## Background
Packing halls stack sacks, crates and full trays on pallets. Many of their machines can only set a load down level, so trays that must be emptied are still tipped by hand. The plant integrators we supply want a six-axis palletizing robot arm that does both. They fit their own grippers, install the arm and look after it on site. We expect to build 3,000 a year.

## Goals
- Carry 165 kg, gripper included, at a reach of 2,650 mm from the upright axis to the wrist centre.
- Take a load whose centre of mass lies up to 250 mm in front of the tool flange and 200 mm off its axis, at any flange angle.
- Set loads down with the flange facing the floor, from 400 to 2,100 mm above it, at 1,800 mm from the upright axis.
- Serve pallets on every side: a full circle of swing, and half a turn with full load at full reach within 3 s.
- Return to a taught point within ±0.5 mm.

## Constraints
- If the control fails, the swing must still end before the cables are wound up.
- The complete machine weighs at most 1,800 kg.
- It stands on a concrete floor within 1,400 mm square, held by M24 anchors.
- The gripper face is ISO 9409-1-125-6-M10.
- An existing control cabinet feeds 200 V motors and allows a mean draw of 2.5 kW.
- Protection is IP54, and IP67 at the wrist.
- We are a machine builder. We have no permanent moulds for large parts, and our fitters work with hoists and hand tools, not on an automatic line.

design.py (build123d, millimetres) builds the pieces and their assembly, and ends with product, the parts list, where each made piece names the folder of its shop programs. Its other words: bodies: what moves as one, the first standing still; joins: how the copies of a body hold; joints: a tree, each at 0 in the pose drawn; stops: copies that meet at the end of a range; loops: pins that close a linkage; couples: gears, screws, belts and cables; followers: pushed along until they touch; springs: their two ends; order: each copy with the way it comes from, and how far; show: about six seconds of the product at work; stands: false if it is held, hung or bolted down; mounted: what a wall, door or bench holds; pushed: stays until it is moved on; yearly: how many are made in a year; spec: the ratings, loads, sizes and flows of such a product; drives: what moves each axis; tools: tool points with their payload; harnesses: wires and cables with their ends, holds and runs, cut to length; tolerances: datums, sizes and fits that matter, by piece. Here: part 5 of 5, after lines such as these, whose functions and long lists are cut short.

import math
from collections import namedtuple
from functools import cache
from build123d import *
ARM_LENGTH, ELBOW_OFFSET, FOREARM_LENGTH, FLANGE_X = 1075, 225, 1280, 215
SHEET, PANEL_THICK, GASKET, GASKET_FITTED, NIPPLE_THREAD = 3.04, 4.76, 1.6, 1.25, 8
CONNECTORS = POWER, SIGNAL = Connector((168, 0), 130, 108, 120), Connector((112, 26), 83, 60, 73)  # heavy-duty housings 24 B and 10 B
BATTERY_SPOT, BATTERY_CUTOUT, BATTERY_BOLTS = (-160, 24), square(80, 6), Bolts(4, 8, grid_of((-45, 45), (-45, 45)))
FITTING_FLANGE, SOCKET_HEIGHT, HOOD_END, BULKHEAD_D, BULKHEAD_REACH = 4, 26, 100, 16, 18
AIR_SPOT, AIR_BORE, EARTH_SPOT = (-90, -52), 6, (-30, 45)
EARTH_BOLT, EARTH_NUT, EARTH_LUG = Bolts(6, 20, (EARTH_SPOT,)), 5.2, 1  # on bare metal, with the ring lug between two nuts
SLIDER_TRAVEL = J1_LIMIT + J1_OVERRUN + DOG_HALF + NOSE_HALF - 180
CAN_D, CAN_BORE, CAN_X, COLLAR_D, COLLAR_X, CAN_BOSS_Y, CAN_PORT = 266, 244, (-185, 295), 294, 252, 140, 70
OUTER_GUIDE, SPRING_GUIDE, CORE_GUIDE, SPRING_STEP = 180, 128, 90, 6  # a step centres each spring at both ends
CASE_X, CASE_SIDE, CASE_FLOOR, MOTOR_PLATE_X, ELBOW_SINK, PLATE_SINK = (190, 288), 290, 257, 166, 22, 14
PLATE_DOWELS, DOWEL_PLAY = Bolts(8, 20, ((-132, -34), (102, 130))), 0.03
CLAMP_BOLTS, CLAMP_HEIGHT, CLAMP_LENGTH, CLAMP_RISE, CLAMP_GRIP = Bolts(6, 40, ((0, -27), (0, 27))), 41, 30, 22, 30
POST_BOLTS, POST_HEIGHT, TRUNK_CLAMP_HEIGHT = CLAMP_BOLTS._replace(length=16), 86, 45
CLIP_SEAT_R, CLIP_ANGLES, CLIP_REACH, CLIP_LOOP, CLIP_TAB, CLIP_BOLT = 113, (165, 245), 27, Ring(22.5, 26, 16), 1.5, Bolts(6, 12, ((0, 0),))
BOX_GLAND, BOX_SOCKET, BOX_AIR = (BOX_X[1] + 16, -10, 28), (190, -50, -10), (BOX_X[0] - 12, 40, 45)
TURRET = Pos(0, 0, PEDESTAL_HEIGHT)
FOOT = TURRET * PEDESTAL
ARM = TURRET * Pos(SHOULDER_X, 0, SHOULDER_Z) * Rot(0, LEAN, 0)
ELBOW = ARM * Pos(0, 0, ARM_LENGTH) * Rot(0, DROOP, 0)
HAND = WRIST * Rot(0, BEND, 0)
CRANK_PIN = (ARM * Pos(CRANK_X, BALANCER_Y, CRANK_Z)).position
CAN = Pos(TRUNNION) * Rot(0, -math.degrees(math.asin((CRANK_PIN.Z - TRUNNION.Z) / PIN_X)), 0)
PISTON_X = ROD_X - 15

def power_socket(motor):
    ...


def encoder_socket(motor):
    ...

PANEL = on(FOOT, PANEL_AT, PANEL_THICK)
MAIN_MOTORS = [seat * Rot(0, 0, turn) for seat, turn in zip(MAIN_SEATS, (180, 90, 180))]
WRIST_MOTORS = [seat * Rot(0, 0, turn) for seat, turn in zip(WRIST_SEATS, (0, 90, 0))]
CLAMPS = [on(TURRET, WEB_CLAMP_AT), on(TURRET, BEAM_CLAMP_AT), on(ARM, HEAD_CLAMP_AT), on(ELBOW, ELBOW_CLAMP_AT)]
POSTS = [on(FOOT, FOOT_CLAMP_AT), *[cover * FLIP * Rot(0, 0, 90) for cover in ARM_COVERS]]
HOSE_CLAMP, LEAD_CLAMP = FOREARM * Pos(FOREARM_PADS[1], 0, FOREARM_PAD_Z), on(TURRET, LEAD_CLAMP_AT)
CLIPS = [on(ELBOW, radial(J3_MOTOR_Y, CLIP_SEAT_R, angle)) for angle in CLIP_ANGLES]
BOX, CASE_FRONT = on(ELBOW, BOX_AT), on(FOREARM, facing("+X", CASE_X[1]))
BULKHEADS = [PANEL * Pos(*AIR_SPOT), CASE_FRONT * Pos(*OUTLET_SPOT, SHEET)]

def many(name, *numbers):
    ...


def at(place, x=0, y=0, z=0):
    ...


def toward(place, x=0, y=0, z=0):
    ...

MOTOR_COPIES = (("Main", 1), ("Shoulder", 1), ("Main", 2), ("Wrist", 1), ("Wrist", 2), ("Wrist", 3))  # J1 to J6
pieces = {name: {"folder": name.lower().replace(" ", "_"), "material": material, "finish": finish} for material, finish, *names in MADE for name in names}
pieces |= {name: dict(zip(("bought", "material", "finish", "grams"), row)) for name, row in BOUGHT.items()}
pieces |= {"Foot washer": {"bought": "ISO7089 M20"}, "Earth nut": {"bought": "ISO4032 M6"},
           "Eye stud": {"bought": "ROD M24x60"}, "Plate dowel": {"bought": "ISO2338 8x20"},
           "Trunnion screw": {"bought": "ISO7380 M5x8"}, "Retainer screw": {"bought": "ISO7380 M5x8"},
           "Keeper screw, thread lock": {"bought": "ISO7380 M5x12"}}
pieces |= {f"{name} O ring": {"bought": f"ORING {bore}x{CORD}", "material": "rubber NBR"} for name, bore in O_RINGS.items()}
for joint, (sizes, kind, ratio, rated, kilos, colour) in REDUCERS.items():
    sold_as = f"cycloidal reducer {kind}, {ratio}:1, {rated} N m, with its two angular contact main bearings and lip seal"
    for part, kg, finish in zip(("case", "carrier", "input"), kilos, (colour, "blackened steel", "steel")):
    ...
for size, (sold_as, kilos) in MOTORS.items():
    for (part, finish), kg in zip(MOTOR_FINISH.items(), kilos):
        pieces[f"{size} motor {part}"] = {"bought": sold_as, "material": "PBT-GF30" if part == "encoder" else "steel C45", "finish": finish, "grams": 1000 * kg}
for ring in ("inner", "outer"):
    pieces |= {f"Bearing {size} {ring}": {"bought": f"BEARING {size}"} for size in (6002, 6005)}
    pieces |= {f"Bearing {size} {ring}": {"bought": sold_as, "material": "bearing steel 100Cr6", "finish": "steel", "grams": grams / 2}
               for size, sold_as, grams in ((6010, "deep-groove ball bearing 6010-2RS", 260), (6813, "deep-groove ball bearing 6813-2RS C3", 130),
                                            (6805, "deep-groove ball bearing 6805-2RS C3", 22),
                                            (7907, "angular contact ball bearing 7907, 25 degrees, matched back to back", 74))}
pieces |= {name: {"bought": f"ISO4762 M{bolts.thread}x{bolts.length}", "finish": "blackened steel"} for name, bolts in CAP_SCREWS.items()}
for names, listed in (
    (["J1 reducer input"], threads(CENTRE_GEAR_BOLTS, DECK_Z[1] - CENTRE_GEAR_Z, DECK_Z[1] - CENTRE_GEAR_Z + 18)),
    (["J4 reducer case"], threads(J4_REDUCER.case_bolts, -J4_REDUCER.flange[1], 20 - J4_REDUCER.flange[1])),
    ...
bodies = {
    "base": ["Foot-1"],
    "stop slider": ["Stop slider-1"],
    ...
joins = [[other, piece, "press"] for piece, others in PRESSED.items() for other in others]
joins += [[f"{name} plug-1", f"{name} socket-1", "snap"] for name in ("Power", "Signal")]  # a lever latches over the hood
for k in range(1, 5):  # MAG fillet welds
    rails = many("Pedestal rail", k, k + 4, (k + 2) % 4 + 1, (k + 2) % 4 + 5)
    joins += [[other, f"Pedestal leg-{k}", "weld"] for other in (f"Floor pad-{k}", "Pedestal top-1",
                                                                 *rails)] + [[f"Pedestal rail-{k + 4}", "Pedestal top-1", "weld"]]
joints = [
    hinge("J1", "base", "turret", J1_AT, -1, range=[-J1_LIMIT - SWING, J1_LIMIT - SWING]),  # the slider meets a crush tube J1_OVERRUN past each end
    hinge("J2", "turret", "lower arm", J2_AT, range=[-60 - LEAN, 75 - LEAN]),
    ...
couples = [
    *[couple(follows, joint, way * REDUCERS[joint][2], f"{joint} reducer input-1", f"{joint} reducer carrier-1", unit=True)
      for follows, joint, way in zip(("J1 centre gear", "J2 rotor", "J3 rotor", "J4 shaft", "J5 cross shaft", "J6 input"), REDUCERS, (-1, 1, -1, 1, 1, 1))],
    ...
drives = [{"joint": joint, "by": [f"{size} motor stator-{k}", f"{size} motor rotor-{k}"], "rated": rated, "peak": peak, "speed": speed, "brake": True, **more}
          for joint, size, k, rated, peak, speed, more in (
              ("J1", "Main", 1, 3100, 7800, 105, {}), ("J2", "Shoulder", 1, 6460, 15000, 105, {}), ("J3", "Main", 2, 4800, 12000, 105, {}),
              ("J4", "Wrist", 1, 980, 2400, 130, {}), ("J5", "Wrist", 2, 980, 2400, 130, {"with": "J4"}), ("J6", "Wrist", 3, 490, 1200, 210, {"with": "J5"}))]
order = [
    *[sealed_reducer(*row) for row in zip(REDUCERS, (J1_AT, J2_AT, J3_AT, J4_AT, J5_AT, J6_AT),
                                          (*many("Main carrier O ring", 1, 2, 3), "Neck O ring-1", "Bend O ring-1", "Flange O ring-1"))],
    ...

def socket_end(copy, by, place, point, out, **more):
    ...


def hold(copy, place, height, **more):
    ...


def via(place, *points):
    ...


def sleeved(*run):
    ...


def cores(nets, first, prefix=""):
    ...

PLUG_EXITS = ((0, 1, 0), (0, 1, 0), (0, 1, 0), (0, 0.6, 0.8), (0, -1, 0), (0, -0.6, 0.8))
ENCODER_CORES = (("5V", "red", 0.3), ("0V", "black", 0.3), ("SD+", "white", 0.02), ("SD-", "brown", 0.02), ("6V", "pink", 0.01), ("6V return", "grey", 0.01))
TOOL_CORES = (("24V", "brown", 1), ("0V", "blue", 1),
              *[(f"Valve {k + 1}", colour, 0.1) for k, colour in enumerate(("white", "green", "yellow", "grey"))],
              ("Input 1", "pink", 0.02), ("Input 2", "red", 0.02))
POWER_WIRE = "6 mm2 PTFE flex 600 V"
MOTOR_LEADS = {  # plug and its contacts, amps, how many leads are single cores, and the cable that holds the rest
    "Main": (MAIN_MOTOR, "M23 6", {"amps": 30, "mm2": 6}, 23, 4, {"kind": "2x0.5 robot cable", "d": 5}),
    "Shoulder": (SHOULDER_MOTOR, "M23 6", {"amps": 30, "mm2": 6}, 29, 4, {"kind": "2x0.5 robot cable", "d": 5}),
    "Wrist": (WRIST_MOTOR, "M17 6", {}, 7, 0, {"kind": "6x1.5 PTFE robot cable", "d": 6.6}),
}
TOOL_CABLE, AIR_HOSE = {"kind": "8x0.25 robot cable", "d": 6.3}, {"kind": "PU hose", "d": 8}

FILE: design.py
ends = {
    **{name: socket_end("Connector panel-1", "heavy-duty 46", PANEL, (*place, -16), (0, 0, -1), drawn=f"{name.title()} socket-1",
                        exit=(-1, 0, 0), amps=amps, keyed="coding pins", fitted_in_place=True)
       for name, place, amps in (("power", (POWER.spot[0], -35), 40), ("signal", SIGNAL.spot, 10))},
    "cells": socket_end("Encoder backup box-1", "JST XH 12", PANEL, (BATTERY_SPOT[0] + 39, BATTERY_SPOT[1], -30), (1, 0, 0), row=(0, 1, 0)),
    "earth": socket_end("Earth screw-1", "ring M6", PANEL, (*EARTH_SPOT, -PANEL_THICK - EARTH_NUT), (1, 0, 0), row=(0, 0, -1)),
    "air in": socket_end("Air inlet-1", "fitting", BULKHEADS[0], (0, 0, -BULKHEAD_REACH), (0, 0, -1)),
    "air out": socket_end("Valve box-1", "fitting", BOX, BOX_AIR, (-1, 0, 0)),
    "tool": socket_end("Tool socket-1", "M12 8", BULKHEADS[1], (0, 0, -BULKHEAD_REACH), (0, 0, -1)),
}
cables = [{**TOOL_CABLE, "from": "signal", "to": "tool", "cores": cores(TOOL_CORES, 37)}, {**AIR_HOSE, "from": "air in", "to": "air out"}]
wires = [["PE", "power.37", "earth.1", f"{POWER_WIRE} green-yellow"]]
for k, place in enumerate(MAIN_MOTORS + WRIST_MOTORS):
    axis, (size, number) = f"J{k + 1}", MOTOR_COPIES[k]
    motor, plug, contacts, amps, singles, cable = MOTOR_LEADS[size]
    phases = (("U", "red", amps), ("V", "white", amps), ("W", "black", amps), ("PE", "green-yellow", 0),
              ("brake+", "brown 0.5 mm2", 0.4), ("brake-", "blue 0.5 mm2", 0.4))
    leads = cores(phases, 6 * k + 1, axis + " ")
    ends[f"{axis} power"] = socket_end(f"{size} motor frame-{number}", plug, place, power_socket(motor),
                                       (1, 0, 0), exit=PLUG_EXITS[k], keyed="axis label and lead length", **contacts)
    ends[f"{axis} encoder"] = socket_end(f"{size} motor encoder-{number}", "M12 8", place, encoder_socket(motor),
                                         (1, 0, 0), exit=PLUG_EXITS[k], keyed="axis label and lead length")
    wires += [[net, f"power.{first}", f"{axis} power.{last}", f"{POWER_WIRE} {colour}", load] for net, first, last, colour, load in leads[:singles]]
    cables += [{**cable, "from": "power", "to": f"{axis} power", "cores": leads[singles:]},
               {"kind": "6x0.25 screened robot cable", "d": 6.1, "from": "signal", "to": f"{axis} encoder",
                "cores": cores(ENCODER_CORES, 6 * k + 1, axis + " ")}]
    wires += [[f"{axis} {net}", f"cells.{2 * k + 1 + n}", f"signal.{6 * k + 5 + n}", f"AWG24 {colour}",
               amps] for n, (net, colour, amps) in enumerate(ENCODER_CORES[4:])]

harnesses = [
    {"name": "Robot", "after": "Hose clamp-1", "ends": ends, "cables": cables, "wires": wires,
     "holds": {"foot": hold("Foot clamp-1", POSTS[0], POST_HEIGHT), "web": hold("Trunk clamp-1", CLAMPS[0], TRUNK_CLAMP_HEIGHT),
               "beam": hold("Cable clamp-1", CLAMPS[1], CLAMP_HEIGHT),
               "low": hold("Cover clamp-1", POSTS[1], POST_HEIGHT, after="@arm cover 1"),
               "high": hold("Cover clamp-2", POSTS[2], POST_HEIGHT, after="@arm cover 2"),
               "head": hold("Cable clamp-2", CLAMPS[2], CLAMP_HEIGHT), "elbow": hold("Cable clamp-3", CLAMPS[3], CLAMP_HEIGHT),
               "leads": hold("Lead clamp-1", LEAD_CLAMP, CLAMP_HEIGHT),
               **{f"clip {k}": {"by": f"Conduit clip-{k}", "at": at(place, CLIP_REACH, 0, CLIP_LOOP.outside / 2 + 0.5),
                                "along": toward(place, y=1)} for k, place in enumerate(CLIPS, 1)}},

     "runs": [
         sleeved("power", 270, *via(FOOT, (-425, 60, 130)), "foot"), sleeved("signal", 240, *via(FOOT, (-425, 40, 85)), "foot"),
         sleeved("cells", 225, "foot"), ["earth", 225, "foot"], ["air in", 245, "foot"],
         sleeved("foot", 1060, *via(FOOT, (-100, 0, 66), (0, 0, 190)), *via(TURRET, (0, 0, 420), (-10, 14, 570)), "web"),
         sleeved("web", 690, *via(TURRET, (-215, -10, 600), (-195, -55, 510), (-168, 0, 452), (-165, 100, 440), (-180, 260, 422)), "beam"),
         sleeved("beam", 1105, *via(TURRET, (20, 460, 450), (190, 560, 590), (312, 450, 670)), *via(ARM, (15, 315, 80), (70, 345, 230)), "low"),
         sleeved("low", 315, "high"),
         sleeved("high", 510, *via(ARM, (90, 325, 800), (175, 280, 878), (222, 225, 872), (180, 181, 866)), "head"),
         sleeved("head", 795, *via(ARM, (-20, 172, 890), (-145, 172, 985), (-155, 172, 1130), (-45, 168, 1235)), "elbow"),
         sleeved("web", 245, *via(TURRET, (-205, -10, 660)), "J1 power"), ["web", 280, *via(TURRET, (-195, 10, 690)), "J1 encoder"],
         sleeved("web", 465, *via(TURRET, (-185, 5, 595), (-115, -45, 540), (30, -65, 475)), "leads"),
         sleeved("leads", 245, *via(TURRET, (200, -155, 465)), "J2 power"), ["leads", 290, *via(TURRET, (200, -185, 480)), "J2 encoder"],
         sleeved("elbow", 540, *via(ELBOW, (80, 130, 195), (20, 75, 205), (-130, -10, 140), (-150, -75, 80)), "J3 power"),
         ["elbow", 575, *via(ELBOW, (75, 130, 195), (20, 70, 208), (-70, 0, 200), (-115, -90, 150), (-118, -135, 75)), "J3 encoder"],
         ["elbow", 275, *via(ELBOW, (85, 140, 195), (120, 85, 212)), "J4 power"], ["elbow", 220, *via(ELBOW, (80, 135, 195), (80, 70, 212)), "J4 encoder"],
         ["elbow", 480, *via(ELBOW, (85, 160, 215), (85, 145, 330), (55, 100, 400), (26, 20, 412)), "J5 power"],
         ["elbow", 420, *via(ELBOW, (75, 160, 215), (70, 145, 330), (25, 95, 385), (-19, 10, 390)), "J5 encoder"],
         ["elbow", 205, *via(ELBOW, (85, 175, 190)), "J6 power"], ["elbow", 195, *via(ELBOW, (65, 168, 195)), "J6 encoder"],
         {"via": ["elbow", 470, *via(ELBOW, (90, 125, 198), (30, 75, 205), (-100, 80, 115)), "clip 1", 200, "clip 2", 385,
                  *via(ELBOW, (25, 65, -135), (105, -10, -80), (170, -40, -24)), "tool"], "cover": "conduit 17"},
         ["elbow", 430, *via(ELBOW, (90, 160, 220), (115, 152, 330), (130, 90, 420)), "air out"]]},
    {"name": "Valve lead",
     "ends": {"outlet": socket_end("Tool socket-1", "M12 8", BULKHEADS[1], (0, 0, BULKHEAD_REACH), (0, 0, 1)),
              "box": socket_end("Valve box-1", "M12 8", BOX, BOX_SOCKET, (0, 0, -1))},
     "runs": [["outlet", 425, *via(ELBOW, (405, -90, 60), (445, -110, 176), (445, -85, 275)), "box"]],
     "cables": [{**TOOL_CABLE, "from": "outlet", "to": "box", "cores": cores(TOOL_CORES, 1)}]},
    {"name": "Tool hose",  # its far end goes to the gripper, which is left out
     "ends": {"box": socket_end("Valve box-1", "fitting", BOX, BOX_GLAND, (1, 0, 0)),
              "gripper": {"by": "open", "body": "forearm", "at": at(ELBOW, 1181, -285, 164), "out": toward(ELBOW, -0.45, 0.1, -0.89)}},
     "holds": {"holder": hold("Hose clamp-1", HOSE_CLAMP, POST_HEIGHT)},
     "runs": [{"via": ["box", 245, "holder", 755, *via(ELBOW, (873, -80, 282), (945, -170, 163), (1019, -230, 78), (1121, -270, 77)), "gripper"],
               "cover": "grey conduit 26"}],
     "cables": [{**AIR_HOSE, "from": "box", "to": "gripper"} for _ in range(4)]},
]

product = {
    "name": "Six-axis industrial robot arm, 165 kg, for handling and palletizing",
    "yearly": 3000,
    "pieces": pieces,
    "bodies": bodies,
    "joins": joins,
    "joints": joints,
    "loops": [{"between": ["balancer rod", "lower arm"], "at": list(CRANK_PIN), "axis": [0, 1, 0]}],
    "stops": [{"joint": "stop slider", "at": way * SLIDER_TRAVEL, "between": ["Stop slider-1", f"Crush tube-{k}"]} for k, way in ((1, 1), (2, -1))],
    "followers": [{"joint": "stop slider", "between": ["Stop slider-1", "Turret-1"], "pushed": True}],
    "couples": couples,
    "drives": drives,
    "springs": [{"copy": name, "from": ["balancer", at(CAN, CAN_X[1] - step)], "to": ["balancer rod", at(CAN, PISTON_X + step)]}
                for name, step in (("Outer spring-1", 0), ("Inner spring-1", SPRING_STEP), ("Core spring-1", 2 * SPRING_STEP))],
    "tools": [{"on": "Tool flange-1", "at": at(HAND, FLANGE_X), "payload_kg": 165}],
    "harnesses": harnesses,
    "tolerances": {name: {"general": "ISO 2768-mK",
                          "features": [{"at": [CASE_X[0] + way * 5, y, lift + z], "size": "H7", "position": 0.04} for y, z in PLATE_DOWELS.spots]}
                   for name, way, lift in (("Motor plate", -1, 0), ("Elbow housing", 1, ELBOW_OFFSET))},
    "order": order,
    "show": [{"move": {"J2": -22, "J3": 12, "J4": 10, "J5": 15}, "seconds": 1},
             {"move": {"J1": 75, "J2": 10, "J3": 40, "J4": -55, "J5": 43}, "seconds": 1.5},
             {"move": {"J6": 170}, "seconds": 1},
             {"move": {"J1": -110, "J2": -35, "J3": -10, "J5": 38, "J6": 0}, "seconds": 2.2},
             {"move": {"J1": 0, "J2": 0, "J3": 0, "J4": 0, "J5": 0}, "seconds": 1.5}],
    "stands": False,
    "mounted": many("Floor pad", 1, 2, 3, 4),  # each by one M24 anchor of the floor's
    "spec": {"grams": 1460000, "volts": 200, "watts": 2500, "mates": [["Tool flange-1", "PCD 125"]]},
}
